We buy for the laboratories of a group of public technical colleges, where classes queue for a few worn demonstration rigs. We invite designs for a desktop servo robot arm with five axes and a two-finger gripper, for teaching and research.

1. We need 200 a year. The maker is a small workshop for sheet and plastic laboratory equipment. It can't pay for moulds or press tools, and one person builds each arm with hand tools.
2. The gripping point must reach 430 mm from the base's turning axis, and the arm must turn through 270°. It must also pick from the bench 200 mm from that axis, fingers straight down.
3. It must lift 400 g for some seconds at up to 300 mm from the axis, and swing that load a quarter turn in 2 s.
4. It must grip anything from a card to a 50 mm block, hold flat-sided work squarely at every width, and press with 10 N per finger as it closes.
5. Our benches have four threaded M5 holes on a 122 mm square. The base, with its power plug, must stay within a 230 mm square.
6. A technician carries the arms between rooms: 2 kg at most, without the power adapter.
7. Supply is 12 V from a 180 W adapter. All motors may draw their peak at once. One switch on the base must cut every motor.
8. It must take our USB serial lead: six ways at 2.54 mm, 5 V logic.
9. It will work in dry classrooms at 15 to 30 °C, moving on and off through two-hour lessons.
10. A technician must be able to change any motor with hand tools and no soldering. Replacement motors must be stock items.

---

**What the shoulder must hold**

The load grows from the fingertips back, so I start with the shoulder. Stock servos with their own gears, driver and position loop satisfy the spares rule, and their cases can be part of the frame. My estimates are 330 g for the upper arm with two large servos, 160 g for the forearm, 110 g for the wrist and 160 g for the gripper.

I make the links nearly equal: 153 mm from shoulder to elbow and 148 mm from elbow to wrist. The pads' middle lies 180 mm beyond the wrist axis, so the stretched reach is 153 + 148 + 180 = 481 mm.

Stretched out, the arm's own weight asks (0.33 × 0.076 + 0.16 × 0.24 + 0.11 × 0.36 + 0.16 × 0.43) × 9.81 = 1.7 N m. The load at 300 mm adds 0.4 × 9.81 × 0.3 = 1.2 N m. Together that is 2.9 N m at most. A medium servo stalls at 2.5 N m and fails. The large one stalls at 6.0 N m, so the load stays just under half of stall.

The elbow sees at most about 2.1 N m and gets the same servo. The wrist sees 0.4 × 9.81 × 0.18 = 0.7 N m from the load and about 0.3 from the hand, so a medium servo will do. Roll and gripper take small servos of 1.5 N m.

A servo lasts at about a fifth of its stall torque, which is 1.2 N m at the shoulder. Lifting 400 g takes up to 2.9 / 1.2 = 2.4 times that, so how many seconds the shoulder bears it has to be measured. Parking the arm stretched out would overheat it, even empty, so the controller must limit that time.

**Links that fold past each other**

The upper arm is two flat sides of 2 mm 5052 aluminium, screwed to both servos' flanges and held 34 mm apart by three posts. An elbow on the arm's centreline would be simpler, but the forearm would then fold into the upper arm. I set the elbow 48 mm forward. The 28 mm wide forearm fork then folds back with 48 − 14 − 25 = 9 mm to spare.

Each pitch joint sits in a folded U. One leg takes the servo's horn and the other an idler on a ball bearing, so the shaft isn't loaded from one side only. The legs have 0.1 mm of play each, to slide over the servo; the screws spring them in. At stall, 6.0 N m bends a leg at its slots, where two strips 5.5 wide and 2 thick remain. Their modulus is about 203 mm³, which gives 30 MPa, against about 190 at yield.

The forearm is the fork, three 5 mm ABS spacers, four 18 mm posts and a small folded seat for the wrist servo. Two more ABS plates behind the roll servo give its rear-facing leads 10 mm more room to turn.

**Turning without leaning on the motor**

With the load at full reach, the base feels 1.7 + 0.4 × 9.81 × 0.48 = 3.6 N m of tilt. I could put the arm straight on the yaw servo's horn. Even with shaft bearings as far apart as the case is deep, 35.5 mm, each would take about 100 N. A bought turntable bearing, 140 outside and 89 inside, carries the tilt on a 114 mm race instead.

Now the servo and the bearing each have an axis, and they won't quite agree. A rigid joint would force one against the other. I use an Oldham coupling: an acetal slider between two pins on the servo's disc and two on the turntable, free to float 2 mm each way. At 2.5 N m each pin carries 2.5 / 0.060 = 42 N.

Swinging 400 g at 300 mm, with the arm's own inertia taken as if stretched, is about 0.09 kg m². The servo's lasting 0.5 N m turns that through 90° in 2 × √(1.57 / 5.5) = 1.1 s, before friction.

The base is a stack of ABS plates on bought hexagon posts: eight of 30 mm round the controller, then six of 38 mm round the yaw servo. The bench bolts stand outside the middle plate, so a key reaches them from above. They are needed: unbolted, the stretched arm tips over its front feet.

**A hand that closes squarely**

Pivoting fingers need no rail. But to open 25 mm each at a pad 27 mm from the pivot, they would swing 68°, and the pads would be parallel at one width only. So the fingers slide on a 10 mm slotted aluminium rail, 106 mm long, and open to 60 mm.

One servo turns a double crank of 18 mm radius, and two links move the fingers in opposite directions. With both fingers pressing, the two pulls form a couple, so the shaft gets no side load. Each finger can travel 1.1 mm past touching, which takes up play and pinches a card.

The carriers have 0.15 mm of play a side and tip by 0.8° under grip. The fingers lean in by the same angle, so the pads bear flat. At stall near shut, a finger presses with up to 80 N before friction. If the pad's tip takes that grip, its two prongs, 6.05 wide and 8 deep, see 80 × 34 / 129 = 21 MPa at their roots. Printed PA12 breaks at about 48 MPa, but those roots have sharp corners, so they need rounding or a test of repeated grips.

**Fourteen amps through moving joints**

The stall currents add up to 2 × 4.1 + 2 × 1.4 + 2 × 1.5 = 14 A, inside the adapter's 15 A. The servos' own plugs take 3 A, so one daisy chain up the arm fails at its first plug. The loom branches instead. Yaw has its own lead. Three heavier feeds with 10 A plugs climb through the middle plate, roll in a loop round the yaw servo and pass a curved slot in the turntable. That slot is 10 mm wide because the plugs are 9 mm thick over their latches. Shoulder and elbow are each fed through both of their sockets. Ties hold the loom on both sides of yaw, shoulder, elbow and wrist pitch.

The controller's rear tongue carries a locking power inlet and a 16 A rocker switch that cuts every servo. The serial header faces sideways between the posts.

To reach that switch, a user must put a hand past the arm. So the adapter's lead runs through a box with a stop button, which latches when struck. Such a button's own contact isn't made for 15 A of direct current, so it holds in a 30 A relay in the same box. When the button is struck, or its wire breaks, the relay drops out and every motor is cut. The coil's 0.15 A fits in the amp that the adapter has to spare. The fingertips reach 481 + 16 = 497 mm, so the box stands beside the user, at least 650 mm from the turning axis, on 1.2 m of lead from the plug. Once the button is turned free, the controller leaves the servos slack and ignores every move until the user sends a separate start command, because a program on the computer may have run on through the stop. If the relay's contact ever welds, only the rear switch is left. That stays open: the box needs a second relay in series, and a check that shows when one has welded. The box is supplied with the adapter and, like it, isn't drawn in the model.

**Making and building 200**

Without moulds, most flat pieces are laser-cut from plastic, rubber or aluminium sheet, and brackets are folded on a brake. The hand's hub, the small servos' frames, the carriers and the fingers have pockets and bosses on several sides, so they are printed in PA12 powder. Crank and slider are milled from acetal sheet. The rail is sawn and tapped, and the crank's two brass bushes are turned. Servos, horns, idlers, bearings, posts and screws are bought.

Assembly runs upward: bottom plate with controller, middle tier with yaw servo, coupling, then the turntable, whose feed plugs go down through its slot one by one. The upper arm slides into its bracket, the forearm onto the elbow and the wrist onto the forearm. The rail comes last, its finger pins dropping into the links. For service, the top ring's six screws free the turntable with the arm on it.

**Against the brief**

- Tooling: met; no moulds or press tools, and hand tools for assembly. 200 a year isn't shown: the hours for each arm are to be tested.
- Reach: met, 481 mm. Turning: met, 300°. Picking at 200 mm, fingers down: met, with the wrist at about 62° of its 90°.
- 400 g at 300 mm: the joints have the torque, with up to 2.9 of 6.0 N m at the shoulder; the seconds they bear it and the grip on 400 g are to be tested.
- Quarter turn: 1.1 s worked out; friction to be tested.
- Card to 50 mm: met, 0 to 60 mm. Squareness under load: to be tested.
- 10 N per finger: to be tested. I estimate 12 N at 1 N m with a greased rail, but only about 5 N dry, so the rail must be kept greased. At the lasting 0.3 N m it falls to some 3.6 N, barely enough to hold 400 g on rubber. So the controller keeps the gripper at 1 N m while it carries such a load, for 12 / 3.6 = 3.3 times that grip; how many seconds the small servo bears this is to be tested before release.
- Bench holes: met, 5.5 mm on a 122 mm square. Base: met, 190 × 207 mm with the plug.
- Mass: about 1.55 kg estimated, to be weighed.
- Supply: met, 14 of 15 A. Switch: met, it cuts all six servos. Serial lead: met, six pins at 2.54 mm and 5 V logic. At full draw, the plug into the roll servo carries 3 A, which is all that it is rated for, so its warming is to be measured.
- Room and lessons: nothing is sealed, which suits dry rooms; servo warming is to be tested.
- Motor changes: met. For yaw, the feeds are unplugged and a cable tie is cut and replaced.

I won't release the arm with one thing as it is. There are no brakes, so the arm sinks when the switch or the stop button cuts its power. How hard it lands with 400 g has to be measured; if that could hurt a hand, shoulder and elbow need balancing springs, which add mass. The model has no such springs.

Some weak spots are open too. Some poses within the joint limits would hit the base; the controller must refuse them. The roll servo's plastic bushing carries the whole hand, nearly 0.5 N m with the load level; its wear is to be tested, and if it works loose, the joint needs a bearing of its own. The coupling's slots have 0.05 mm of play at 30 mm radius, twice over, which is 1.6 mm at full reach; the colleges have still to be asked whether that suits their research.

design.py (build123d, millimetres) builds the pieces and their assembly, and ends with product, the parts list, where each made piece names the folder of its shop programs. Its other words: bodies: what moves as one, the first standing still; joins: how the copies of a body hold; joints: a tree, each at 0 in the pose drawn; loops: pins that close a linkage; cables: drawn only; order: each copy with the way it comes from, and how far; show: about six seconds of the product at work; stands: false if it is held, hung or bolted down; mounted: what a wall, door or bench holds; yearly: how many are made in a year; spec: the ratings, loads, sizes and flows of such a product; drives: what moves each axis; tools: tool points with their payload. Part 1 of 3:

FILE: design.py
"""Desktop servo robot arm: five axes and a sliding two-finger gripper, on six bus servos."""

import math
from types import SimpleNamespace

from build123d import *


# ---------------------------------------------------------------- pose
LEAN = 47  # upper arm, back from upright
ELBOW = -26  # forearm, up from square to the upper arm
WRIST = -19.5  # tool, up from the forearm's line
ROLL = -44
GAP = 4  # between the finger pads

# ---------------------------------------------------------------- stock and holes
THICK, THIN = 5, 3  # plastic sheet
SHEET, BEND = 2, 2  # aluminium sheet and its inside bend radius
CLEAR = {2: 2.4, 2.5: 2.9, 3: 3.4}  # clearance holes by thread
WIDE = 3.6  # M3 clearance in thick plastic
PITCH = {2: 0.4, 2.5: 0.45, 3: 0.5}
HEAD = {2: (3.8, 1.5), 2.5: (4.5, 2), 3: (5.5, 2.5)}  # ISO 4762: head diameter, key
NUT = {2: (4, 1.6), 2.5: (5, 2), 3: (5.5, 2.4)}  # ISO 4032: across flats, height
LOCK_NUT = {3: 4}  # ISO 10511: height
WASHER = {2.5: (2.7, 6, 0.5), 3: (3.2, 7, 0.5)}  # ISO 7089: bore, outside, thickness
NUT_PLAY = 0.1
INSERT_SEAT, INSERT_LONG = {2: 3, 3: 4}, 4  # heat-set inserts
POST_FLATS, POST_THREAD, POST_PILOT, POST_CHAMFER = 5.5, 9, 10.5, 0.5  # M3 hexagon standoffs

# ---------------------------------------------------------------- units as sold
ALUMINIUM_SPACER_D = 6  # outer diameter
ALUMINIUM_SPACER_BORE = 3  # plain bore, or the thread's major diameter
ALUMINIUM_SPACER_L = 5  # length
ALUMINIUM_SPACER_EDGE = 0.2  # edge break outside
ALUMINIUM_SPACER_LEAD = 0.3  # chamfer of the bore
PIN_HEADER_P = 2.54  # pitch of the pins and of the rows
PIN_HEADER_N = 6  # pins in a row
PIN_HEADER_ROWS = 1  # rows
PIN_HEADER_L = 15.24  # length of the plastic bar
PIN_HEADER_WIDE = 2.54  # width of the plastic bar
PIN_HEADER_BAR = 2.54  # thickness of the plastic bar along the pins
PIN_HEADER_PIN = 0.64  # side of the square pin
PIN_HEADER_OUT = 6  # length of pin that mates, beyond the bar
PIN_HEADER_TAIL = 3  # pin below the board's top
PIN_HEADER_ANGLE = 90  # 0 straight, 90 angled
PIN_HEADER_BACK = 1.5  # from the front board row to the bar, when angled
DIN_BODY, DIN_AXIS = (16, 15, 17.5), 7.2  # four-pin power DIN socket: width, height, length; its axis above the board
DIN_TERMINALS, DIN_TABS = [(2.9, -11), (2.9, -14.7)], [(7, -6)]  # on each side: across, from the mouth
DIN_NOSE, DIN_KEY, DIN_PLAY, DIN_PIN, DIN_PINS = (10, 9), (2, 0.8), 0.1, (1.5, 6), (5.8, 3.7)  # its plug's shell, key and pins
GRIP, GRIP_TAIL = (14.7, 32), (8, 10)  # the plug's locking sleeve and strain relief: diameter, length
ROCKER_RIM, ROCKER_BODY, ROCKER_WELL = (21, 15, 2), (19, 12.7, 12.5), (17, 11.3, 2.4)  # rocker switch: length, width, depth
ROCKER_TILT, ROCKER_PIVOT, ROCKER_PLAY = 10, 1.2, 0.1
ROCKER_TERMINALS, ROCKER_TABS = [(3.5, -15.5)], [(8, -4)]  # on each side: across, from the rim
FEED_WAY, FEED_WAFER, FEED_BACK, FEED_AXIS, FEED_OUT, FEED_PLUG = 3.96, (11.8, 8.5, 3.2), 4, 4, 7.7, (11.8, 6.8, 13)  # JST VH, three ways
FEED_LATCH = (5, 1, 6)  # the wall that the plug's latch grips
TERMINAL, TERMINAL_TAIL, TERMINAL_HOLE = 1.14, 3.4, 1.7  # square pins of the heavy sockets and the switch, and their holes
SERIAL_LONG = 14  # 2.54 mm six-way plug

# ---------------------------------------------------------------- base
FOOT_D, FOOT_HIGH = 16, 4  # a rubber ring under each bench bolt
BOTTOM_RADIUS, MIDDLE_RADIUS, TOP_RADIUS, CORNER = 103, 79, 77, 2  # octagons, to their corners
BENCH_SQUARE, BENCH_HOLE = 122, 5.5  # M5 bench bolts
TIE_SLOT, SERIAL_TIE_X, BASE_TIE_AT = (6, 3.6), 75, (-24, 51.5)  # slots for the ties on the serial lead and the feeds
TIE, TIE_HEAD = (2.5, 1), (3.5, 4.5, 4)
SADDLE, SADDLE_FLOOR, SADDLE_BRIDGE = (12, 8, 7), 1.5, 1.3  # the tie's mount on the turntable
WIRE, FEED, SERIAL_LEAD, SUPPLY_LEAD = 1.4, 3.3, 3.5, 5  # a bus wire, three in a sleeve, and the two leads on the bench
LOWER_POST, LOWER_CIRCLE = 30, 74
UPPER_POST = 38
RING_OUT, RING_RACE, RING_IN, RING_HIGH = 140, 114, 89, 8  # turntable bearing
OUTER_CIRCLE, INNER_CIRCLE, DRIVE_CIRCLE = 64, 51, 30  # radii of the screw circles
DISC_RADIUS, DISC_GAP = 55.5, 2
CURVED_SLOT = (39.5, 10, 90)  # cable way behind the shoulder, which passes the feeds' plugs: radius, width, angle
DRIVE_RADIUS, DRIVE_PLAY, DRIVE_FLOAT = 35, 0.05, 2  # the yaw coupling: its radius, a pin's play in its slot, and its float each way
SLIDER_THICK, SLIDER_WINDOW, SLIDER_LEAD = 4, (41, 25), 0.5  # its slider, with room for the bracket's nuts
LEAD_SLOT, LEAD_SLOT_AT = (18, 26), (-49, 11)  # cable way between the tiers
MOUNT_SIZE, MOUNT_SHIFT, MOUNT_SQUARE = (64, 76), 6, 53  # yaw servo mount
WINDOW, WINDOW_SHIFT = (38, 55), 13  # room under the yaw servo
TRAY, TRAY_SHIFT = (84, 106), 11
BOARD, BOARD_THICK, BOARD_SQUARE, BOARD_HOLE, STANDOFF = 80, 1.6, 72, 3.2, 8
BOARD_PLACE, BOARD_MIDDLE = (9.5, 12.5), (-9.5, 9.5)  # the board's origin in the base, and the board's middle from that origin
TONGUE, TONGUE_END = 48, 57.5  # brings the inlet and the switch out to the rim, between the rear posts
INLET_X, SWITCH_X, SERIAL_AT, HEADER_HOLE = -23, 3, (26, 32), 1
BUS_AT, BUS_BACK = (-42.9, 25.5), 1.3  # the yaw servo's socket: its middle pin
FEED_PITCH = 13.5
FEED_AT = [(-34.5, -15 + FEED_PITCH * k) for k in range(3)]

BOTTOM_TOP = FOOT_HIGH + THICK
MIDDLE_Z = BOTTOM_TOP + LOWER_POST
MIDDLE_TOP = MIDDLE_Z + THICK
RING_Z = MIDDLE_TOP + UPPER_POST
DISC_Z = RING_Z + RING_HIGH
DISC_TOP = DISC_Z + THICK
BOARD_Z = BOTTOM_TOP + THIN + STANDOFF

# ---------------------------------------------------------------- servos
# Each lies about its output axis z, horn toward +z, tail toward +x; face, cover and horn_face count from its middle.
LARGE = SimpleNamespace(  # MX-64 case and horn pattern
    nose=13, tail=48.1, half=20.1, face=17, flange=3, cover=20.5, core=14.6, core_tail=42.6, raised=14, raised_tail=41.5,
    side=17.3, rows=(-4, 18), end=11, end_row=45.3, horn=28, circle=22, horn_thick=4, horn_face=24, screw=2.5, boss=10,
    spline=7.8, journal=9.5, centre=3, bearing=(8, 12, 3.5), waist=(26, 9, 11), sockets=[((26, y, 0), (1, 0, 0)) for y in (-11.5, 11.5)])
MEDIUM = SimpleNamespace(  # MX-28 case and horn pattern
    nose=12, tail=38.6, half=17.8, face=14.5, flange=2.5, cover=17.75, core=12.4, core_tail=33.2, raised=11.8, raised_tail=32,
    side=15, rows=(-3, 14), end=8.5, end_row=35.8, horn=22, circle=16, horn_thick=3, horn_face=20.5, screw=2, boss=8,
    spline=5.8, journal=7.5, centre=2.5, bearing=(6, 10, 2.5), waist=None, sockets=[((25, 12.4 * y, 0), (0, y, 0)) for y in (-1, 1)])
SMALL = SimpleNamespace(  # AX-12 case and horn pattern
    nose=11.5, tail=38.5, half=16, face=16, flange=3, cover=19, core=11.4, core_tail=34.6, raised=10, raised_tail=33.5,
    side=13.5, rows=(6.5, 14.5, 22.5, 30.5), end=8, end_row=36, horn=22, circle=16, horn_thick=5, horn_face=21, screw=2, journal=9,
    sockets=[((30.3, y, -19), (0, 0, -1)) for y in (-5.1, 5.1)])
FLANGE_SCREW = 2.5
SEAM, CASE_SCREW, LABEL = 0.3, (3.6, 0.8), (7, 19, 0.2)  # between a case's three parts; its screws' recesses; the recess in its cover
SPLINE_TEETH, SPLINE_DEPTH, SPLINE_TIGHT = 24, 0.35, 0.02  # a horn is a push fit on its servo's shaft
BOSS_HIGH, HORN_WEB = 2, 1.5  # horn's boss, and the web under its screw
THRUST, THRUST_PLAY = 0.5, 0.1
IDLER_LIP, IDLER_STEP, CAP_HIGH, CAP_STEP, CENTRE_PLAY = 0.3, 0.5, 3, 1, 0.2
SEAT_PLAY = 0.02  # round an idler's bearing, for retaining compound
EDGE = 0.3  # lead-in on turned pieces
PLUG_NOSE, PLUG_HEAD, PLUG_KEY, WAY = (7.6, 3.2, 5), (9.9, 3.9, 2.7), (1.2, 0.5), 2.5  # Molex SPOX, three ways
SOCKET, PLUG_TIGHT = (9.9, 5.4, 7.9), 0.02

# ---------------------------------------------------------------- arm
BRACKET_HIGH, BRACKET_LIP, BRACKET_RELIEF = 40, 9, 2
BRACKET_SLOTS, BRACKET_HOLES = [(11, 6), (20.5, 4)], (28, 14)  # slots: height above the base, width
FORK_TIP, FORK_CORNER, NOTCH_PLAY = 4, 2, 0.2  # a leg reaches past the axis, and is notched for the horn's boss
LEG_PLAY = 0.1  # at each leg of a fork, so that it slides over its servo; the screws spring it in
UPPER_LONG, UPPER_OFFSET, UPPER_HALF = 145, 48, 25
SIDE_TIP, SIDE_PLAY, SIDE_CORNER = 13.5, 0.3, 1.5
LATTICE, LATTICE_FIRST, LATTICE_PITCH, LATTICE_COUNT = (7, 30), 58, 14, 5
CROSS_POST, CROSS_POSTS = 2 * LARGE.face, [(86, -20), (86, 20), (143, 20)]
FOREARM, FORK_LONG, FOREARM_POST = 148, 71, 18
SLOT_MARGIN = 5.5  # between a fork's slots and its edges
FORK_SLOTS = [(11.5 + 10 * k, 6) for k in range(5)]  # height above the base, width
SPACER_SIZE, SPACER_COUNT, FOREARM_HOLES = (46, 28), 3, (13, 17)
SEAT_WIDE = 26
WRIST_LONG, WRIST_WIDE, WRIST_SLOTS = 32, 26, [(10, 4), (18.5, 4)]
ADAPTER_WIDE, ADAPTER_BELOW, ADAPTER_ABOVE, ADAPTER_COUNT = 45, 14, 19, 2
FRAME_HALF, FRAME_NOSE, FRAME_TAIL, FRAME_ROUND, FRAME_HIGH = 17, 15, 26, 13, 9  # the small servos' frames
FRAME_BASE, FRAME_WEB = 4, 2.8  # the roll frame's floor and the hand's hub, and what is left under a flange screw's head
FRAME_FLOOR = 1.7  # ties the gripper frame's two sides together
HUB_SCREWS, HUB_EAR, HUB_SINK, HUB_RIM = [(-4, 14), (14.5, 19)], 3.3, 0.5, (2, 1)  # on each side, clear of the gripper servo
USED_ROWS = (SMALL.rows[0], SMALL.rows[2])
ARM_SPLICE, ARM_SPLICE_Y, FORK_SPLICE = (7, 18, 11), 6, (5.5, 16, 5)  # where the feeds branch

DRIVE_Z = MIDDLE_TOP + THIN + MEDIUM.face + MEDIUM.horn_face
SHOULDER_Z = DISC_TOP + BRACKET_HIGH
SEAT_X = FORK_LONG + SPACER_COUNT * THICK + FOREARM_POST
SEAT_ROW = FOREARM - SEAT_X - MEDIUM.end_row
ROLL_FRAME_Z = WRIST_LONG + ADAPTER_COUNT * THICK
ROLL_Z = ROLL_FRAME_Z + FRAME_HIGH + SMALL.face
HAND_Z = ROLL_Z + SMALL.horn_face
GRIP_Z = HAND_Z + FRAME_HIGH + SMALL.face

# ---------------------------------------------------------------- gripper
WING, WING_TIP, PLATE_BELOW, PLATE_ABOVE, PLATE_HALF = 48, 4.5, 15.5, 26, 17
RAIL, RAIL_LONG, RAIL_POST, RAIL_STUD = 10, 106, 17, 8  # 10 x 10 slotted beam
RAIL_SLOT, RAIL_LIP, RAIL_ROOM, RAIL_CORE = 3, 1.3, 4.8, 5.2  # its T-slots
CRANK, CRANK_THICK, CRANK_HUB, CRANK_END = 18, 4, 11.5, 4.5
CRANK_SINK, SINK_D = 2.2, 4.2  # counterbores for M2 screws
LINK, LINK_BOW, LINK_THICK, LINK_WIDE, LINK_ENDS = 27, 8, 4, 8, (4.5, 5.5)
BUSH, BUSH_BORE, RUN, LINK_PLAY = 4.5, 3.1, 0.1, 0.15  # the pivot's bush, and the link's clearance round it and at each end
PIN, PIN_AT, PIN_BOSS, PIN_PLAY, PIN_GAP = 6, (9, 10), 7.6, 0.4, 0.85  # a carrier's pin, set aside so that the link pulls along the rail
CARRIER_LIP, CARRIER_HALF, CARRIER_WALL, SLIDE_PLAY = 1, 8, 1.5, 0.15
PRONG, PRONG_LONG, PRONG_PLAY = 8, 13, 0.3  # a finger's two prongs, which lie in the carrier
POST_SLOT = (7, 10)  # lets a carrier pass the rail's post: width, start
FINGER_WIDE, FINGER_TIP_WIDE, FINGER_ROOT, FINGER_LONG = 26, 22, 20, 43
FINGER_ROWS = [(CARRIER_HALF, FINGER_ROOT, FINGER_WIDE), (31, 14, 24), (FINGER_LONG, 5, FINGER_TIP_WIDE)]  # from the rail: thickness, width
FINGER_SCREWS, FINGER_SINK, FINGER_EDGE = 10, 3.5, 1  # counterbores
PAD, PAD_THICK, PAD_AT = (20, 30), 3, 27
OPENING = 60  # between the pads
OVERTRAVEL = 1.1  # of each finger past shut: it takes up the linkage's play, and presses the pads on the thinnest work

BUSH_LONG = LINK_THICK + 2 * LINK_PLAY
BORE = RAIL + 2 * SLIDE_PLAY
TOE = round(math.degrees(2 * SLIDE_PLAY / (CARRIER_LIP + FINGER_ROOT - 2 * EDGE)), 1)  # a finger leans in as far as its carrier tips out, so the pads bear flat
CRANK_Z = GRIP_Z + SMALL.horn_face
LINK_Z = CRANK_Z + CRANK_THICK + LINK_PLAY
PLATE_Z = GRIP_Z + SMALL.face
RAIL_Z = PLATE_Z + SHEET + RAIL_POST + RAIL / 2
BOSS_Z = LINK_Z + LINK_THICK + PIN_GAP - RAIL_Z  # the carrier's pin boss, from the rail's middle

UP = (Align.CENTER, Align.CENTER, Align.MIN)
DOWN = (Align.CENTER, Align.CENTER, Align.MAX)
ALONG = (Align.CENTER, Align.MIN, Align.CENTER)

TIES = {  # the width and thickness of what each tie goes round, and the height of the leads on it
    "Serial tie": (4, THICK, SERIAL_LEAD), "Base tie": (3 * FEED + 0.2, THICK, FEED), "Saddle tie": (SADDLE[0], SADDLE_BRIDGE, FEED),
    "Splice tie": (LATTICE_PITCH - LATTICE[0], SHEET, ARM_SPLICE[2]), "Arm tie": (UPPER_HALF - LATTICE[1] / 2, SHEET, WIRE),
    "Fork tie": (SLOT_MARGIN, SHEET, FORK_SPLICE[2]), "Post tie": (6.4, POST_FLATS, WIRE), "Wrist tie": (WRIST_SLOTS[1][0] - sum(WRIST_SLOTS[0]), SHEET, WIRE)}


def ring(radius, count, start=0):
    return [(radius * math.cos(a), radius * math.sin(a)) for a in (math.radians(start + 360 * k / count) for k in range(count))]


def corners(x, y):
    return [(i * x / 2, j * y / 2) for i in (-1, 1) for j in (-1, 1)]


def both_sides(points):
    return [(x, side * y) for x, y in points for side in (-1, 1)]


def shifted(points, by):
    return [(x + by[0], y + by[1]) for x, y in points]


def rear_pins(x, points):
    """The holes in the board for a unit whose front lies at x on the tongue's end."""
    return [(x + side * across, TONGUE_END + behind) for across, behind in points for side in (-1, 1)]


def tie_slots(name, place):
    """For a tie round a lead that runs along x."""
    with BuildSketch(mode=Mode.PRIVATE) as slots, Locations(place), GridLocations(0, TIES[name][0] + TIE_SLOT[1], 1, 2):
        SlotOverall(*TIE_SLOT)
    return slots.sketch


def holes(points, d):
    with Locations(*points):
        Circle(d / 2, mode=Mode.SUBTRACT)


def octagon(radius):
    shape = RegularPolygon(radius, 8, rotation=22.5, mode=Mode.PRIVATE)
    return shape.face().fillet_2d(CORNER, shape.vertices())


def fixing(servo):
    """The flange holes that a large or medium servo is held by."""
    return both_sides([(servo.rows[1], servo.side), (servo.end_row, servo.end)])


def flange_nuts(frame, servo, points, side):
    """Behind the flange on that side, each in a slot that opens outward."""
    z = side * (servo.face - servo.flange)
    return [frame * Location((x, y, z), (90 + 90 * side, 0, 90 * (x != servo.end_row))) for x, y in points]


def half_circle(servo):
    """The five horn holes under a fork's leg, which lies along +x."""
    return [p for p in ring(servo.circle / 2, 8) if p[0] > -1e-6]


def crank_angle(gap):
    """Between the crank and the rail, with the pads that far apart."""
    x, y = PIN_AT[0], gap / 2 + PAD_THICK + PIN_AT[1]
    reach = math.hypot(x, y)
    return math.degrees(math.atan2(x, y) + math.acos((reach**2 + CRANK**2 - LINK**2) / (2 * reach * CRANK)))


LOWER_AT, UPPER_AT = ring(LOWER_CIRCLE, 8, 22.5), ring(OUTER_CIRCLE, 6, 30)
INNER_AT, DRIVE_AT = ring(INNER_CIRCLE, 6, 30), ring(DRIVE_CIRCLE, 6)
DISC_PIN_AT, BOARD_AT = ring(DRIVE_CIRCLE, 2, 90), shifted(corners(BOARD_SQUARE, BOARD_SQUARE), BOARD_MIDDLE)
STANDOFF_AT, MOUNT_AT = shifted(BOARD_AT, BOARD_PLACE), corners(MOUNT_SQUARE, MOUNT_SQUARE)
BENCH_AT, BRACKET_AT = corners(BENCH_SQUARE, BENCH_SQUARE), corners(*BRACKET_HOLES)
SERIAL_TIE_AT = (SERIAL_TIE_X, BOARD_PLACE[1] + SERIAL_AT[1])
SMALL_HORN_AT, HUB_AT = ring(SMALL.circle / 2, 4), both_sides(HUB_SCREWS)
SMALL_FIXING = both_sides([(row, SMALL.side) for row in USED_ROWS])


# ================================================================ base plates
def make_bottom_plate():
    with BuildPart() as plate:
        with BuildSketch():
            add(octagon(BOTTOM_RADIUS))
            holes(LOWER_AT + STANDOFF_AT, WIDE)
            holes(BENCH_AT, BENCH_HOLE)
            add(tie_slots("Serial tie", SERIAL_TIE_AT), mode=Mode.SUBTRACT)
        extrude(amount=THICK)
    return plate.part


def make_foot():
    with BuildPart() as foot:
        with BuildSketch():
            Circle(FOOT_D / 2)
            Circle(BENCH_HOLE / 2, mode=Mode.SUBTRACT)
        extrude(amount=FOOT_HIGH)
    return foot.part


def make_middle_plate():
    with BuildPart() as plate:
        with BuildSketch():
            add(octagon(MIDDLE_RADIUS))
            holes(LOWER_AT + UPPER_AT + MOUNT_AT, WIDE)
            with Locations((0, WINDOW_SHIFT)):
                RectangleRounded(*WINDOW, CORNER, mode=Mode.SUBTRACT)
            with Locations(LEAD_SLOT_AT):
                RectangleRounded(*LEAD_SLOT, 2 * CORNER, mode=Mode.SUBTRACT)
            add(tie_slots("Base tie", BASE_TIE_AT), mode=Mode.SUBTRACT)
        extrude(amount=THICK)
    return plate.part


def make_top_ring():
    with BuildPart() as plate:
        with BuildSketch():
            add(octagon(TOP_RADIUS))
            Circle(DISC_RADIUS + DISC_GAP, mode=Mode.SUBTRACT)
            holes(UPPER_AT, WIDE)
        extrude(amount=THICK)
    return plate.part


def make_turntable_disc():
    radius, wide, angle = CURVED_SLOT
    with BuildPart() as disc:
        with BuildSketch():
            Circle(DISC_RADIUS)
            holes(INNER_AT + DRIVE_AT + BRACKET_AT, WIDE)
            SlotArc(Edge.make_circle(radius, start_angle=90 - angle / 2, end_angle=90 + angle / 2), wide, mode=Mode.SUBTRACT)
        extrude(amount=THICK)
    return disc.part


def make_drive_disc():
    """On the yaw horn; its two pins turn the slider."""
    with BuildPart() as disc:
        with BuildSketch():
            Circle(DRIVE_RADIUS)
            Circle(MEDIUM.boss / 2 + NOTCH_PLAY, mode=Mode.SUBTRACT)
            holes(ring(MEDIUM.circle / 2, 8), CLEAR[2])
            holes(DISC_PIN_AT, CLEAR[3])
        extrude(amount=SHEET)
    return disc.part


def make_drive_slider():
    """The middle of an Oldham coupling: the drive disc's pins slide in its slots along y, and two of the turntable's along x, so the
    servo's shaft need not lie on the bearing's axis. The turntable's other four pins stand in wide notches, and catch it if a slot breaks."""
    with BuildPart() as slider:
        with BuildSketch() as plan:
            Circle(DRIVE_RADIUS)
            for angles, wide in (((0, 90, 180, 270), ALUMINIUM_SPACER_D + DRIVE_PLAY), ((60, 120, 240, 300), ALUMINIUM_SPACER_D + 2 * DRIVE_FLOAT)):
                floor = DRIVE_CIRCLE - ALUMINIUM_SPACER_D / 2 - DRIVE_FLOAT
                with Locations(*[Rot(0, 0, angle) * Pos(DRIVE_RADIUS + wide, 0) for angle in angles]):
                    SlotOverall(2 * (DRIVE_RADIUS + wide - floor), wide, mode=Mode.SUBTRACT)
            fillet([corner for corner in plan.vertices() if corner.center().length > DRIVE_RADIUS - 0.1], 2 * SLIDER_LEAD)
            RectangleRounded(*SLIDER_WINDOW, 2 * CORNER, mode=Mode.SUBTRACT)
        extrude(amount=SLIDER_THICK)
        chamfer(slider.faces().sort_by(Axis.Z)[-1].outer_wire().edges(), SLIDER_LEAD)
    return slider.part


def make_yaw_mount():
    """In the yaw servo's frame."""
    with BuildPart() as mount:
        with BuildSketch():
            with Locations((MOUNT_SHIFT, 0)):
                RectangleRounded(*MOUNT_SIZE[::-1], 2 * CORNER)
            with Locations(((MEDIUM.raised_tail - MEDIUM.nose) / 2, 0)):
                RectangleRounded(MEDIUM.raised_tail + MEDIUM.nose + 2 * SIDE_PLAY, 2 * (MEDIUM.raised + SIDE_PLAY), CORNER, mode=Mode.SUBTRACT)
            holes(fixing(MEDIUM), CLEAR[FLANGE_SCREW])
            holes(MOUNT_AT, CLEAR[3])
        extrude(amount=THIN)
    return mount.part


def make_controller_tray():
    with BuildPart() as tray:
        with BuildSketch():
            with Locations((0, TRAY_SHIFT)):
                RectangleRounded(*TRAY, CORNER)
            holes(STANDOFF_AT, WIDE)
        extrude(amount=THIN)
    return tray.part


def make_controller_board():
    with BuildPart() as board:
        with BuildSketch() as outline:
            with Locations(BOARD_MIDDLE):
                Rectangle(BOARD, BOARD)
                Rectangle(TONGUE, TONGUE_END - BOARD_MIDDLE[1], align=(Align.CENTER, Align.MIN))
            fillet(outline.vertices(), CORNER)
            holes(BOARD_AT, BOARD_HOLE)
            holes(rear_pins(INLET_X, DIN_TERMINALS + DIN_TABS) + rear_pins(SWITCH_X, ROCKER_TERMINALS + ROCKER_TABS), TERMINAL_HOLE)
            with Locations(*FEED_AT), GridLocations(0, FEED_WAY, 1, 3):
                Circle(TERMINAL_HOLE / 2, mode=Mode.SUBTRACT)
            with Locations(SERIAL_AT), GridLocations(0, PIN_HEADER_P, 1, PIN_HEADER_N):
                Circle(HEADER_HOLE / 2, mode=Mode.SUBTRACT)
        extrude(amount=BOARD_THICK)
    return board.part


# ================================================================ folded brackets
def channel(inside, high, wide):
    """A U on z = 0, its legs at both ends of x, and a round at each free corner."""
    with BuildPart() as piece:
        with BuildSketch(Plane.XZ) as section:
            Rectangle(inside + 2 * SHEET, high, align=(Align.CENTER, Align.MIN))
            fillet(section.vertices().group_by(Axis.Y)[0], BEND + SHEET)
            with Locations((0, SHEET)):
                RectangleRounded(inside, 2 * high, BEND, align=(Align.CENTER, Align.MIN), mode=Mode.SUBTRACT)
        extrude(amount=wide / 2, both=True)
        fillet(piece.edges().filter_by(Axis.X).group_by(Axis.Z)[-1], FORK_CORNER)
    return piece.part


def fork(servo, long, wide, slots):
    """A channel whose legs take a servo's horn and idler, at long above its base."""
    notch = servo.boss + NOTCH_PLAY
    with BuildPart() as piece:
        add(channel(2 * (servo.horn_face + LEG_PLAY), long + FORK_TIP, wide))
        with BuildSketch(Plane.YZ):
            with Locations((0, long + FORK_TIP)):
                SlotCenterToCenter(2 * FORK_TIP, notch, rotation=90)
            with Locations(*[(y, long - x) for x, y in half_circle(servo)]):
                Circle(CLEAR[servo.screw] / 2)
            for height, slot in slots:
                with Locations((0, height)):
                    RectangleRounded(wide - 2 * SLOT_MARGIN, slot, 1.5)
        extrude(amount=servo.horn_face + LEG_PLAY + SHEET, both=True, mode=Mode.SUBTRACT)
    return piece.part


def make_shoulder_bracket():
    with BuildPart() as bracket:
        add(fork(LARGE, BRACKET_HIGH, LARGE.horn, BRACKET_SLOTS))
        add(channel(LARGE.horn + 2 * BEND, BRACKET_LIP, 2 * (LARGE.horn_face - BEND - BRACKET_RELIEF)), rotation=(0, 0, 90))  # stiffening lips
        with BuildSketch():
            with Locations(*BRACKET_AT):
                Circle(CLEAR[3] / 2)
            Circle(LARGE.boss / 2)
            with PolarLocations(MEDIUM.circle / 2, 8):
                Circle(CLEAR[2] / 2)  # spare horn pattern
        extrude(amount=SHEET, mode=Mode.SUBTRACT)
    return bracket.part


def make_forearm_fork():
    with BuildPart() as piece:
        add(fork(LARGE, FORK_LONG, LARGE.horn, FORK_SLOTS))
        with Locations(*corners(*FOREARM_HOLES)):
            Hole(CLEAR[3] / 2)
    return piece.part


def make_wrist_seat():
    with BuildPart() as seat:
        add(channel(2 * (MEDIUM.face + LEG_PLAY), FOREARM - SEAT_X - MEDIUM.raised_tail - SIDE_PLAY, SEAT_WIDE))
        with Locations(*corners(*FOREARM_HOLES)):
            Hole(CLEAR[3] / 2)
        with Locations(Plane.YZ), Locations((-MEDIUM.end, SEAT_ROW), (MEDIUM.end, SEAT_ROW)):
            Hole(CLEAR[FLANGE_SCREW] / 2)
    return seat.part


def make_wrist_fork():
    with BuildPart() as piece:
        add(fork(MEDIUM, WRIST_LONG, WRIST_WIDE, WRIST_SLOTS))
        with Locations(*SMALL_HORN_AT):
            Hole(CLEAR[2] / 2)
    return piece.part


# ================================================================ links
def make_upper_arm_side():
    """The shoulder axis is the origin; the plate runs along +x, and the elbow lies toward -y."""
    notch, ear, tip = LARGE.raised + SIDE_PLAY, LARGE.half + 1, SIDE_TIP - UPPER_OFFSET
    outline = [(SIDE_TIP, -ear), (SIDE_TIP + 10, -UPPER_HALF), (UPPER_LONG - 28, -UPPER_HALF), (UPPER_LONG - ear, tip), (UPPER_LONG + ear, tip),
               (UPPER_LONG + UPPER_HALF, tip + 6), (UPPER_LONG + UPPER_HALF, 4), (UPPER_LONG, UPPER_HALF), (SIDE_TIP + 10, UPPER_HALF), (SIDE_TIP, ear)]
    with BuildPart() as side:
        with BuildSketch() as plate:
            Polygon(*outline, align=None)
            fillet(plate.vertices(), SIDE_CORNER)
            with Locations(Location(), Location((UPPER_LONG, -UPPER_OFFSET, 0), 90)):  # both servos
                RectangleRounded(2 * (LARGE.raised_tail + SIDE_PLAY), 2 * notch, SIDE_CORNER, mode=Mode.SUBTRACT)
                holes(fixing(LARGE), CLEAR[FLANGE_SCREW])
            with Locations(*[(LATTICE_FIRST + k * LATTICE_PITCH, 0) for k in range(LATTICE_COUNT)]):
                RectangleRounded(*LATTICE, CORNER, mode=Mode.SUBTRACT)
            holes(CROSS_POSTS, CLEAR[3])
        extrude(amount=SHEET)
    return side.part


def make_forearm_spacer():
    with BuildPart() as spacer:
        with BuildSketch():
            RectangleRounded(*SPACER_SIZE, CORNER)
            holes(corners(*FOREARM_HOLES), WIDE)
        extrude(amount=THICK)
    return spacer.part


def make_wrist_adapter():
    with BuildPart() as adapter:
        with BuildSketch():
            with Locations(((ADAPTER_ABOVE - ADAPTER_BELOW) / 2, 0)):
                RectangleRounded(ADAPTER_ABOVE + ADAPTER_BELOW, ADAPTER_WIDE, CORNER)
            holes(SMALL_HORN_AT, CLEAR[2])
        extrude(amount=THICK)
    return adapter.part


def frame_plate(tail, high, ears=False):
    """The outline that the small servos' frames and the hand's hub share."""
    with BuildPart() as plate:
        with BuildSketch() as plan:
            with Locations((-FRAME_NOSE, 0)):
                Rectangle(FRAME_NOSE + tail, 2 * FRAME_HALF, align=(Align.MIN, Align.CENTER))
            fillet(plan.vertices().group_by(Axis.X)[0], FRAME_ROUND)
            fillet(plan.vertices().group_by(Axis.X)[-1], CORNER)
            if ears:
                x, y = HUB_SCREWS[1]
                with Locations((x, 0)):
                    SlotCenterToCenter(2 * y, 2 * HUB_EAR, rotation=90)
        extrude(amount=high)
    return plate.part


def servo_frame(high, floor, ears=False):
    """Carries a small servo by its rear flange; the screws come from behind, into nuts in the flange."""
    with BuildPart() as frame:
        add(frame_plate(FRAME_TAIL, high, ears))
        with BuildSketch(Plane.XY.offset(floor)), Locations((FRAME_TAIL, 0)):
            RectangleRounded(2 * (FRAME_TAIL + SMALL.nose + SIDE_PLAY), 2 * (SMALL.raised + SIDE_PLAY), CORNER)
        extrude(amount=high, mode=Mode.SUBTRACT)
        with Locations(*[Location((x, y, 0), (180, 0, 0)) for x, y in SMALL_FIXING]):
            CounterBoreHole(CLEAR[2] / 2, SINK_D / 2, high - FRAME_WEB)
    return frame.part


def make_roll_frame():
    with BuildPart() as frame:
        add(servo_frame(FRAME_HIGH, FRAME_BASE))
        with Locations(*SMALL_HORN_AT):
            Hole(INSERT_SEAT[2] / 2)
    return frame.part


def make_hand_hub():
    """On the roll horn, which its rim centres it on."""
    rim, deep = HUB_RIM
    with BuildPart() as hub:
        add(frame_plate(HUB_SCREWS[1][0] + HUB_EAR + CORNER + 1, FRAME_BASE, ears=True))
        with BuildSketch():
            Circle(SMALL.horn / 2 + rim)
            Circle(SMALL.horn / 2 + NOTCH_PLAY, mode=Mode.SUBTRACT)
        extrude(amount=-deep)
        chamfer(hub.edges().group_by(Axis.Z)[0], EDGE)
        with Locations((0, 0, FRAME_BASE)), Locations(*SMALL_HORN_AT):
            CounterBoreHole(CLEAR[2] / 2, SINK_D / 2, HUB_SINK)
        with Locations(*HUB_AT):
            Hole(INSERT_SEAT[2] / 2)
    return hub.part


def make_gripper_frame():
    """Goes on the gripper servo first, and is then screwed to the hub from the front, beside the servo."""
    with BuildPart() as frame:
        add(servo_frame(FRAME_HIGH - FRAME_BASE, FRAME_FLOOR, ears=True))
        Hole(SMALL.horn / 2)  # room for the heads of the roll horn's screws
        with Locations(*HUB_AT):
            Hole(CLEAR[2] / 2)
    return frame.part


# ================================================================ gripper
def make_gripper_plate():
    """In the gripper servo's frame; its wings carry the rail."""
    half = [(-PLATE_BELOW, 9), (-WING_TIP, WING + WING_TIP), (WING_TIP, WING + WING_TIP), (PLATE_BELOW, PLATE_HALF + 3), (PLATE_ABOVE, PLATE_HALF)]
    with BuildPart() as plate:
        with BuildSketch() as shape:
            Polygon(*[(x, -y) for x, y in half], *half[::-1], align=None)
            fillet(shape.vertices(), 3)
            Circle(SMALL.nose + SIDE_PLAY, mode=Mode.SUBTRACT)
            Rectangle(2 * PLATE_ABOVE, 2 * (SMALL.raised + SIDE_PLAY), align=(Align.MIN, Align.CENTER), mode=Mode.SUBTRACT)
            holes(SMALL_FIXING, CLEAR[2])
            holes([(0, -WING), (0, WING)], CLEAR[3])
        extrude(amount=SHEET)
    return plate.part


def rail_section():
    """Corners of a square with a T-slot in each side."""
    out, lip, core = RAIL / 2, RAIL / 2 - RAIL_LIP, RAIL_CORE / 2
    half = [(out, RAIL_SLOT / 2), (lip, RAIL_SLOT / 2), (lip, RAIL_ROOM / 2), (lip - 0.4, RAIL_ROOM / 2), (core, RAIL_ROOM / 2 - lip + 0.4 + core)]
    side = [(x, -y) for x, y in half] + half[::-1] + [(out, out - 0.5), (out - 0.5, out)]
    return [(c * x - s * y, s * x + c * y) for c, s in ((1, 0), (0, 1), (-1, 0), (0, -1)) for x, y in side]


def make_rail():
    with BuildPart() as rail:
        with BuildSketch(Plane.XZ):
            Polygon(*rail_section(), align=None)
        extrude(amount=RAIL_LONG / 2, both=True)
        with Locations((0, -WING), (0, WING)):
            Hole(3 / 2)  # M3, for the posts' studs
    return rail.part


def make_crank():
    with BuildPart() as crank:
        with BuildSketch():
            turn = math.acos((CRANK_HUB - CRANK_END) / CRANK)
            hub, end = [(x + r * math.cos(turn), r * math.sin(turn)) for x, r in ((0, CRANK_HUB), (CRANK, CRANK_END))]
            with BuildLine():
                ThreePointArc((end[0], -end[1]), (CRANK + CRANK_END, 0), end)
                Line(end, hub)
                ThreePointArc(hub, (0, CRANK_HUB), (-hub[0], hub[1]))
                Line((-hub[0], hub[1]), (-end[0], end[1]))
                ThreePointArc((-end[0], end[1]), (-CRANK - CRANK_END, 0), (-end[0], -end[1]))
                Line((-end[0], -end[1]), (-hub[0], -hub[1]))
                ThreePointArc((-hub[0], -hub[1]), (0, -CRANK_HUB), (hub[0], -hub[1]))
                Line((hub[0], -hub[1]), (end[0], -end[1]))
            make_face()
            holes(ring(CRANK, 2), INSERT_SEAT[3])
        extrude(amount=CRANK_THICK)
        with Locations((0, 0, CRANK_THICK)), Locations(*SMALL_HORN_AT):
            CounterBoreHole(CLEAR[2] / 2, SINK_D / 2, CRANK_SINK)
    return crank.part


def make_link():
    """A bow, from the crank's pivot at the origin to the carrier's pin."""
    with BuildPart() as link:
        with BuildSketch():
            SlotArc(Edge.make_three_point_arc((0, 0), (LINK / 2, -LINK_BOW), (LINK, 0)), LINK_WIDE)
            for x, end, eye in zip((0, LINK), LINK_ENDS, (BUSH + RUN, PIN + PIN_PLAY)):
                with Locations((x, 0)):
                    Circle(end)
                    Circle(eye / 2, mode=Mode.SUBTRACT)
        extrude(amount=LINK_THICK)
    return link.part


def make_pivot_bush():
    with BuildPart() as bush:
        Cylinder(BUSH / 2, BUSH_LONG, align=UP)
        Hole(BUSH_BORE / 2)
    return bush.part


def finger_section(wide, thick):
    """Its gripping side lies on y = 0."""
    with BuildSketch(mode=Mode.PRIVATE) as section:
        Rectangle(wide, thick, align=(Align.CENTER, Align.MIN))
        chamfer(section.vertices().group_by(Axis.Y)[-1], FINGER_EDGE)
    return section.sketch


def make_finger_carrier():
    """A greased block on the rail, which runs along y, with a pocket on each side for a finger's prong. The finger's inner face is y = 0."""
    slot, start = POST_SLOT
    with BuildPart() as carrier:
        with BuildSketch(), Locations((0, -CARRIER_LIP)):
            add(finger_section(FINGER_WIDE, CARRIER_LIP + FINGER_ROOT))
        extrude(amount=CARRIER_HALF, both=True)
        with Locations((0, -CARRIER_LIP)):
            Box(BORE, CARRIER_LIP + FINGER_ROOT, BORE, align=ALONG, mode=Mode.SUBTRACT)
        chamfer([edge for face in carrier.faces().filter_by(Axis.Y) for wire in face.inner_wires() for edge in wire.edges()], EDGE)
        with Locations(*[(side * (BORE / 2 + CARRIER_WALL + FINGER_WIDE / 2), 0, CARRIER_HALF) for side in (-1, 1)]):
            Box(FINGER_WIDE, 2 * PRONG, PRONG_LONG + PRONG_PLAY, align=DOWN, mode=Mode.SUBTRACT)
        with BuildSketch(), Locations((0, FINGER_ROOT)):
            SlotOverall(2 * (FINGER_ROOT - start), slot, rotation=90)
        extrude(amount=-CARRIER_HALF, mode=Mode.SUBTRACT)
        with Locations((*PIN_AT, BOSS_Z)):
            Cylinder(PIN_BOSS / 2, -BOSS_Z - CARRIER_HALF, align=UP)
            Cylinder(PIN / 2, LINK_THICK, align=DOWN)
        chamfer(carrier.edges().group_by(Axis.Z)[0], EDGE)
        fillet(carrier.edges().filter_by_position(Axis.Z, BOSS_Z - 0.1, BOSS_Z + 0.1).sort_by(SortBy.RADIUS)[0], EDGE)
        with Locations(Plane.ZX.offset(FINGER_ROOT)), Locations((0, -FINGER_SCREWS), (0, FINGER_SCREWS)):
            CounterBoreHole(CLEAR[2] / 2, INSERT_SEAT[2] / 2, INSERT_LONG)
    return carrier.part


def make_finger():
    """In the carrier's frame. The grip presses its two prongs against the carrier at their unpierced roots; the screws hold only their ends."""
    with BuildPart() as finger:
        for z, thick, wide in FINGER_ROWS:
            with BuildSketch(Plane.XY.offset(z)), Locations((0, (CARRIER_HALF - z) * math.tan(math.radians(TOE)))):
                add(finger_section(wide, thick))
        loft(ruled=True)
        with BuildSketch(Plane.XY.offset(CARRIER_HALF)):
            Rectangle(FINGER_WIDE, PRONG, align=(Align.CENTER, Align.MIN))
            Rectangle(BORE + 2 * (CARRIER_WALL + PRONG_PLAY), 2 * PRONG, mode=Mode.SUBTRACT)
        extrude(amount=-PRONG_LONG)
        with Locations(Plane.XZ), Locations((-FINGER_SCREWS, 0), (FINGER_SCREWS, 0)):
            CounterBoreHole(CLEAR[2] / 2, SINK_D / 2, FINGER_SINK)
    return finger.part


def make_finger_pad():
    with BuildPart() as pad:
        with BuildSketch():
            RectangleRounded(*PAD, CORNER)
        extrude(amount=PAD_THICK)
    return pad.part


# ================================================================ bought pieces
def make_standoff(long, stud=0):
    """Hexagonal, tapped M3 at both ends (right through if it is short), or at one end with a stud at the other."""
    with BuildPart() as piece:
        Cylinder(POST_FLATS / 2 + POST_CHAMFER, long, align=UP)
        chamfer(piece.edges().filter_by(GeomType.CIRCLE), POST_CHAMFER)
        with BuildSketch():
            RegularPolygon(POST_FLATS / 2, 6, major_radius=False)
        extrude(amount=long, mode=Mode.INTERSECT)
        if stud:
            with Locations((0, 0, long)):
                Cylinder(3 / 2, stud, align=UP)
            chamfer(piece.edges().group_by(Axis.Z)[-1], EDGE)
        if long <= 2 * POST_THREAD and not stud:
            Cylinder(3 / 2, long, align=UP, mode=Mode.SUBTRACT)
        else:
            with Locations(*[Location(), Location((0, 0, long), (180, 0, 0))][: 1 if stud else 2]):
                Cylinder(3 / 2, POST_THREAD, align=UP, mode=Mode.SUBTRACT)
                Cylinder((3 - PITCH[3]) / 2, POST_PILOT, align=UP, mode=Mode.SUBTRACT)
    return piece.part


def spline(d):
    """Corners of a serration of that outside diameter."""
    tips, roots = ring(d / 2, SPLINE_TEETH), ring(d / 2 - SPLINE_DEPTH, SPLINE_TEETH, 180 / SPLINE_TEETH)
    return [p for pair in zip(tips, roots) for p in pair]


def bore_depth(servo):
    return servo.horn_thick + BOSS_HIGH - HORN_WEB


def make_horn(servo):
    """Its back lies on z = 0."""
    with BuildPart() as piece:
        Cylinder(servo.horn / 2, servo.horn_thick, align=UP)
        chamfer(piece.edges().filter_by(GeomType.CIRCLE), EDGE)
        Cylinder(servo.boss / 2, servo.horn_thick + BOSS_HIGH, align=UP)
        chamfer(piece.edges().group_by(Axis.Z)[-1], EDGE)
        with BuildSketch():
            Polygon(*spline(servo.spline - SPLINE_TIGHT), align=None)
        extrude(amount=bore_depth(servo), mode=Mode.SUBTRACT)
        Hole((servo.centre + CENTRE_PLAY) / 2)
        with PolarLocations(servo.circle / 2, 8):
            Hole(servo.screw / 2)
    return piece.part


def make_idler(servo):
    """Its outer face lies on z = 0; the bearing stops against the lip."""
    _, outside, wide = servo.bearing
    with BuildPart() as piece:
        Cylinder(servo.horn / 2, servo.horn_thick + IDLER_LIP, align=UP)
        Cylinder((outside + SEAT_PLAY) / 2, wide, align=UP, mode=Mode.SUBTRACT)
        chamfer(piece.edges().group_by(Axis.Z)[0] + piece.edges().group_by(Axis.Z)[-1], EDGE)
        Hole(outside / 2 - IDLER_STEP)
        with PolarLocations(servo.circle / 2, 8):
            Hole(servo.screw / 2)
    return piece.part


def make_idler_cap(servo):
    with BuildPart() as cap:
        Cylinder((servo.bearing[0] + CAP_STEP) / 2, CAP_HIGH, align=UP)
        chamfer(cap.edges().filter_by(GeomType.CIRCLE), EDGE)
        Hole((servo.centre + CENTRE_PLAY) / 2)
    return cap.part


def make_thrust_washer(servo):
    return sleeve(servo.journal + 2 * NOTCH_PLAY, servo.circle - 2 * servo.screw, THRUST)


def socket_frames(servo):
    """Each socket's floor, with z pointing out and x along its row of pins."""
    return [Plane(Vector(at) - Vector(out) * PLUG_NOSE[2], x_dir=(0, 1, 0) if out[2] else (0, 0, 1), z_dir=out).location for at, out in servo.sockets]


def plug_nose(tight=0):
    with BuildPart() as nose:
        Box(PLUG_NOSE[0] + tight, *PLUG_NOSE[1:], align=UP)
        with Locations((0, PLUG_NOSE[1] / 2)):
            Box(PLUG_KEY[0], 2 * PLUG_KEY[1], PLUG_NOSE[2], align=UP)
    return nose.part


def block(servo, half, tail, high, radius):
    with BuildPart() as piece:
        with BuildSketch(), Locations(((tail - servo.nose) / 2, 0)):
            RectangleRounded(tail + servo.nose, 2 * half, radius)
        extrude(amount=high, both=True)
    return piece.part


def case_core(servo, radius):
    """The middle of a case, with the seams of its two covers."""
    seam = servo.face - servo.flange - NUT[FLANGE_SCREW][1] - 2 * SEAM
    with BuildPart() as core:
        add(block(servo, servo.core, servo.core_tail, servo.face, radius))
        with BuildSketch(Plane.XY.offset(-seam), Plane.XY.offset(seam)), Locations(((servo.core_tail - servo.nose) / 2, 0)):
            RectangleRounded(servo.core_tail + servo.nose + 2, 2 * servo.core + 2, radius)
            RectangleRounded(servo.core_tail + servo.nose - 2 * SEAM, 2 * (servo.core - SEAM), radius - SEAM, mode=Mode.SUBTRACT)
        extrude(amount=SEAM / 2, both=True, mode=Mode.SUBTRACT)
    return core.part


def make_servo_case(servo):
    """Motor, gears, encoder and driver are inside: a core, two flanges and two raised covers."""
    floor = servo.horn_face - servo.horn_thick - THRUST - THRUST_PLAY
    bore, _, wide = servo.bearing
    flats, nut = NUT[FLANGE_SCREW]
    lugs = both_sides([(servo.rows[0], servo.side)]) + fixing(servo)
    half = [(-servo.nose, servo.core - 3), (servo.rows[0] - 3, servo.half), (servo.core_tail - 3, servo.half), (servo.tail, servo.end + 2)]
    with BuildPart() as case:
        add(block(servo, servo.raised, servo.raised_tail, servo.cover, 2.5))
        fillet(case.faces().filter_by(Axis.Z).edges(), 1)
        add(case_core(servo, 1.5))
        with BuildSketch(Plane.XY.offset(-servo.face), Plane.XY.offset(servo.face - servo.flange - nut)) as flange:
            Polygon(*[(x, -y) for x, y in half], *half[::-1], align=None)
            fillet(flange.vertices(), CORNER)
            holes(lugs, FLANGE_SCREW + 0.2)
        extrude(amount=servo.flange + nut)
        with Locations(*flange_nuts(Location(), servo, lugs, 1), *flange_nuts(Location(), servo, lugs, -1)):  # slots that hold the nuts
            Box(flats + 1, flats + NUT_PLAY, nut, align=UP, mode=Mode.SUBTRACT)
        if servo.waist:  # the sockets lie in a recess on each side
            start, deep, high = servo.waist
            with Locations(*both_sides([(start, deep + servo.core / 2)])):
                Box(servo.tail, servo.core, 2 * high, align=(Align.MIN, Align.CENTER, Align.CENTER), mode=Mode.SUBTRACT)
            with Locations(*[Location((servo.rows[1], side * servo.core, 0), (90, 0, 0)) for side in (-1, 1)]):  # the heat sink's screw
                Cylinder(CASE_SCREW[0] / 2, 2 * CASE_SCREW[1])
        with Locations((servo.raised_tail - 1.5 * LABEL[0], 0, servo.cover)):
            Box(*LABEL, align=DOWN, mode=Mode.SUBTRACT)
        with Locations(*[(x, y, -servo.cover) for x, y in both_sides([(servo.raised_tail - CASE_SCREW[0], servo.raised - CASE_SCREW[0])])]):
            Cylinder(CASE_SCREW[0] / 2, CASE_SCREW[1], align=UP, mode=Mode.SUBTRACT)
        with Locations((0, 0, floor), (0, 0, -floor - servo.horn_thick)):
            Cylinder(servo.horn / 2 + SIDE_PLAY, servo.horn_thick, align=UP, mode=Mode.SUBTRACT)
        Cylinder((bore + CAP_STEP) / 2, servo.horn_face - wide, align=DOWN)  # rear boss and its journal
        Cylinder(bore / 2, servo.horn_face - 0.2, align=DOWN)
        with Locations((0, 0, -servo.horn_face)):
            Cylinder(servo.centre / 2, 8, align=UP, mode=Mode.SUBTRACT)
        with Locations((0, 0, floor)):
            Cylinder(servo.journal / 2 + 0.05, 10, align=DOWN, mode=Mode.SUBTRACT)
        with Locations(*socket_frames(servo)):
            add(plug_nose(), mode=Mode.SUBTRACT)
    return case.part


def make_servo_output(servo):
    """The splined shaft; the horn's web seats on its end."""
    back = servo.horn_face - servo.horn_thick
    with BuildPart() as shaft:
        with Locations((0, 0, back - THRUST_PLAY)):
            Cylinder(servo.journal / 2, 10 + THRUST - 0.05, align=DOWN)
        with BuildSketch(Plane.XY.offset(back - THRUST_PLAY)):
            Polygon(*spline(servo.spline), align=None)
        extrude(amount=bore_depth(servo) + THRUST_PLAY)
        with Locations((0, 0, back + bore_depth(servo))):
            Cylinder(servo.centre / 2, 8, align=DOWN, mode=Mode.SUBTRACT)
    return shaft.part


def make_small_servo_case():
    servo, tab = SMALL, 6.2
    flats, nut = NUT[servo.screw]
    floor = servo.horn_face - servo.horn_thick - THRUST_PLAY
    with BuildPart() as case:
        add(block(servo, servo.raised, servo.raised_tail, servo.cover, 2.5))
        fillet(case.faces().filter_by(Axis.Z).edges(), 0.4)
        with Locations((0, 0, floor)):
            Box(2 * servo.horn, 2 * servo.half, servo.horn_thick, align=(Align.MAX, Align.CENTER, Align.MIN), mode=Mode.SUBTRACT)
        add(case_core(servo, 3))
        tabs = both_sides([(row, servo.side) for row in servo.rows] + [(servo.end_row, servo.end)])
        with BuildSketch(Plane.XY.offset(-servo.face), Plane.XY.offset(servo.face - servo.flange - nut)):
            with Locations((servo.rows[0] - tab + 1, 0)):
                Rectangle(servo.end_row - servo.rows[0] + tab - 2.5, 2 * servo.side - 1, align=(Align.MIN, Align.CENTER))
            with Locations(*tabs[:-2]):
                RectangleRounded(tab, 2 * (servo.half - servo.side), 0.8)
            with Locations(*tabs[-2:]):
                RectangleRounded(2 * (servo.tail - servo.end_row), tab, 0.8)
            holes(tabs, servo.screw + 0.2)
        extrude(amount=servo.flange + nut)
        with Locations(*flange_nuts(Location(), servo, tabs, 1), *flange_nuts(Location(), servo, tabs, -1)):  # slots that hold the nuts
            Box(flats + 1, flats + NUT_PLAY, nut, align=UP, mode=Mode.SUBTRACT)
        with Locations((0, 0, floor)):
            Cylinder(servo.horn / 2 + 0.2, servo.horn_thick, align=UP, mode=Mode.SUBTRACT)
            Cylinder(servo.journal / 2 + 0.05, 10, align=DOWN, mode=Mode.SUBTRACT)
        with Locations(*socket_frames(servo)):
            add(plug_nose(), mode=Mode.SUBTRACT)
    return case.part


def make_small_servo_output():
    """Shaft and plastic horn."""
    with BuildPart() as output:
        with Locations((0, 0, SMALL.horn_face)):
            Cylinder(SMALL.horn / 2, SMALL.horn_thick, align=DOWN)
            Cylinder(SMALL.journal / 2, SMALL.horn_thick + 10, align=DOWN)
        with Locations(*SMALL_HORN_AT):
            Hole(SMALL.screw / 2)
    return output.part


def sleeve(bore, outside, long):
    with BuildPart() as piece:
        Cylinder(outside / 2, long, align=UP)
        Hole(bore / 2)
    return piece.part


def make_bearing_ring(servo, outer):
    bore, outside, wide = servo.bearing
    return sleeve(bore + CAP_STEP + 0.1, outside, wide) if outer else sleeve(bore, bore + CAP_STEP, wide)


def make_turntable_ring(bore, outside, points):
    with BuildPart() as piece:
        add(sleeve(bore, outside, RING_HIGH))
        with Locations(*points):
            Hole(WIDE / 2)
    return piece.part


def make_cap_screw(d, long):
    """ISO 4762."""
    head, key = HEAD[d]
    with BuildPart() as screw:
        Cylinder(head / 2, d, align=UP)
        chamfer(screw.edges().group_by(Axis.Z)[-1], d / 10)
        Cylinder(d / 2, long, align=DOWN)
        with BuildSketch(Plane.XY.offset(d)):
            RegularPolygon(key / 2, 6, major_radius=False)
        extrude(amount=-0.55 * d, mode=Mode.SUBTRACT)
    return screw.part


def make_button_screw(long):
    """ISO 7380 M3."""
    with BuildPart() as screw:
        with BuildSketch(Plane.XZ):
            with BuildLine():
                Polyline((1.2, 1.65), (0, 1.65), (0, -long), (1.5, -long), (1.5, 0), (2.85, 0), (2.85, 0.25))
                RadiusArc((2.85, 0.25), (1.2, 1.65), -3.3)
            make_face()
        revolve(axis=Axis.Z)
        with BuildSketch(Plane.XY.offset(1.65)):
            RegularPolygon(1, 6, major_radius=False)
        extrude(amount=-1, mode=Mode.SUBTRACT)
    return screw.part


def make_nut(d):
    """ISO 4032."""
    flats, high = NUT[d]
    with BuildPart() as piece:
        with BuildSketch():
            RegularPolygon(flats / 2, 6, major_radius=False)
            Circle(d / 2, mode=Mode.SUBTRACT)
        extrude(amount=high)
    return piece.part

def make_lock_nut(d):
    """ISO 10511."""
    flats, high = NUT[d]
    with BuildPart() as piece:
        add(make_nut(d))
        with Locations((0, 0, high)):
            Cone(0.47 * flats, 0.4 * flats, LOCK_NUT[d] - high, align=UP)
        Hole(d / 2)
    return piece.part


def make_insert(d):
    with BuildPart() as insert:
        Cylinder(INSERT_SEAT[d] / 2, INSERT_LONG, align=DOWN)
        Hole(d / 2)
    return insert.part


def make_cable_tie(web, thick, leads):
    """Drawn shut round a web, whose underside is z = 0, and the leads that run along y on it."""
    wide, strap = TIE
    with BuildPart() as tie:
        with BuildSketch(Plane.XZ) as loop:
            with Locations((0, -strap)):
                Rectangle(web + 2 * strap, thick + leads + 2 * strap, align=(Align.CENTER, Align.MIN))
            fillet(loop.vertices(), 1.5 * strap)
            Rectangle(web, thick + leads, align=(Align.CENTER, Align.MIN), mode=Mode.SUBTRACT)
        extrude(amount=wide / 2, both=True)
        with Locations((-web / 2, 0, thick)):
            Box(*TIE_HEAD, align=(Align.MAX, Align.CENTER, Align.MIN))
    return tie.part


def make_tie_saddle():
    """The tie passes along x, over its screw's head."""
    with BuildPart() as saddle:
        Box(*SADDLE, align=UP)
        fillet(saddle.edges().filter_by(Axis.Z), 1)
        with Locations((0, 0, SADDLE[2])):
            CounterBoreHole(CLEAR[3] / 2, HEAD[3][0] / 2 + EDGE, SADDLE[2] - SADDLE_FLOOR)
        with Locations((0, 0, SADDLE[2] - SADDLE_BRIDGE)):
            Box(SADDLE[0], TIE[0] + 2 * EDGE, TIE[1] + 0.1, align=DOWN, mode=Mode.SUBTRACT)
    return saddle.part


def make_splice(size):
    """Soldered joints in a shrunk sleeve; the leads run along y."""
    with BuildPart() as splice:
        Box(*size, align=UP)
        fillet(splice.edges().filter_by(Axis.Y), WIRE / 2)
    return splice.part


def make_bus_plug():
    with BuildPart() as plug:
        add(plug_nose(PLUG_TIGHT))
        with Locations((0, 0, PLUG_NOSE[2])):
            Box(*PLUG_HEAD, align=UP)
    return plug.part


def make_bus_socket():
    with BuildPart() as socket:
        Box(*SOCKET, align=UP)
        with Locations((0, 0, SOCKET[2] - PLUG_NOSE[2])):
            add(plug_nose(), mode=Mode.SUBTRACT)
    return socket.part


def make_aluminium_spacer_sleeve():
    with BuildPart() as sleeve:
        Cylinder(ALUMINIUM_SPACER_D / 2, ALUMINIUM_SPACER_L, align=(Align.CENTER, Align.CENTER, Align.MIN))
        chamfer(sleeve.edges().filter_by(GeomType.CIRCLE), ALUMINIUM_SPACER_EDGE)
        Cylinder(ALUMINIUM_SPACER_BORE / 2, ALUMINIUM_SPACER_L, align=(Align.CENTER, Align.CENTER, Align.MIN), mode=Mode.SUBTRACT)
        chamfer(sleeve.edges().filter_by(GeomType.CIRCLE).sort_by(SortBy.RADIUS)[:2], ALUMINIUM_SPACER_LEAD)
    return sleeve.part


def terminals(points, high):
    """Square pins on both sides of a unit that lies on the board, y up and z outward; they reach that high."""
    with BuildPart(mode=Mode.PRIVATE) as pins, Locations(*[(side * x, -TERMINAL_TAIL, z) for x, z in points for side in (-1, 1)]):
        Box(TERMINAL, TERMINAL_TAIL + high, TERMINAL, align=ALONG)
    return pins.part


def make_feed_socket():
    wide, high, thick = FEED_WAFER
    with BuildPart() as socket:
        with Locations((0, 0, FEED_BACK)):
            Box(*FEED_WAFER, align=(Align.CENTER, Align.MIN, Align.MIN))
        with Locations((0, high, FEED_BACK + thick)):
            Box(*FEED_LATCH, align=(Align.CENTER, Align.MAX, Align.MIN))
        add(terminals([(0, 0), (FEED_WAY, 0)], FEED_AXIS + TERMINAL / 2))
        with Locations((0, FEED_AXIS)), GridLocations(FEED_WAY, 0, 3, 1):
            Box(TERMINAL, TERMINAL, FEED_BACK + thick + FEED_OUT, align=UP)
    return socket.part


def make_feed_plug():
    """Its front lies on z = 0."""
    wide, thick, long = FEED_LATCH
    with BuildPart() as plug:
        Box(*FEED_PLUG, align=UP)
        with Locations((0, FEED_WAFER[1] - FEED_AXIS + NUT_PLAY)):
            Box(wide, thick, FEED_PLUG[2], align=(Align.CENTER, Align.MIN, Align.MIN))
            with Locations((0, 0, long + 1)):
                Box(wide, 2 * thick, thick, align=(Align.CENTER, Align.MAX, Align.MIN))
        with GridLocations(FEED_WAY, 0, 3, 1):
            Box(TERMINAL - PLUG_TIGHT, TERMINAL, FEED_OUT + 1, align=UP, mode=Mode.SUBTRACT)
    return plug.part


def din_nose(play=0, tight=0):
    """A power DIN plug's shell, key and four pins, pointing to -z."""
    (across, long), (wide, high) = DIN_NOSE, DIN_KEY
    with BuildPart() as nose:
        Cylinder((across + play) / 2, long, align=DOWN)
        with Locations((0, across / 2)):
            Box(wide + play, 2 * high + play, long, align=DOWN)
        with GridLocations(*DIN_PINS, 2, 2):
            Cylinder((DIN_PIN[0] - tight) / 2, long + DIN_PIN[1], align=DOWN)
    return nose.part


def make_power_socket():
    with BuildPart() as socket:
        Box(*DIN_BODY, align=(Align.CENTER, Align.MIN, Align.MAX))
        with Locations((0, DIN_AXIS)):
            add(din_nose(DIN_PLAY, PLUG_TIGHT), mode=Mode.SUBTRACT)
        add(terminals(DIN_TERMINALS + DIN_TABS, 0))
    return socket.part


def make_switch_housing():
    """It lies on the board, y up, with its rim against the board's edge."""
    middle, rim = ROCKER_BODY[1] / 2, ROCKER_RIM[2]
    with BuildPart() as housing:
        with Locations((0, middle)):
            Box(*ROCKER_RIM, align=UP)
            fillet(housing.edges().filter_by(Axis.Z), 1)
            chamfer(housing.faces().sort_by(Axis.Z)[-1].edges(), 0.5)
            Box(*ROCKER_BODY, align=DOWN)
        with Locations((0, middle, -ROCKER_WELL[2])):
            Box(*ROCKER_WELL[:2], ROCKER_WELL[2] + rim, align=UP, mode=Mode.SUBTRACT)
        with Locations(Location((0, middle, rim / 2), (90, 0, 0))):
            Cylinder((ROCKER_PIVOT + ROCKER_PLAY) / 2, ROCKER_WELL[1] + 1 + ROCKER_PLAY, mode=Mode.SUBTRACT)
        add(terminals(ROCKER_TABS, 0))
        add(terminals(ROCKER_TERMINALS, middle + TERMINAL / 2))
        across, behind = ROCKER_TERMINALS[0]
        with Locations((-across, middle, behind), (across, middle, behind)):
            Box(TERMINAL, TERMINAL, -behind - ROCKER_BODY[2], align=UP)
    return housing.part
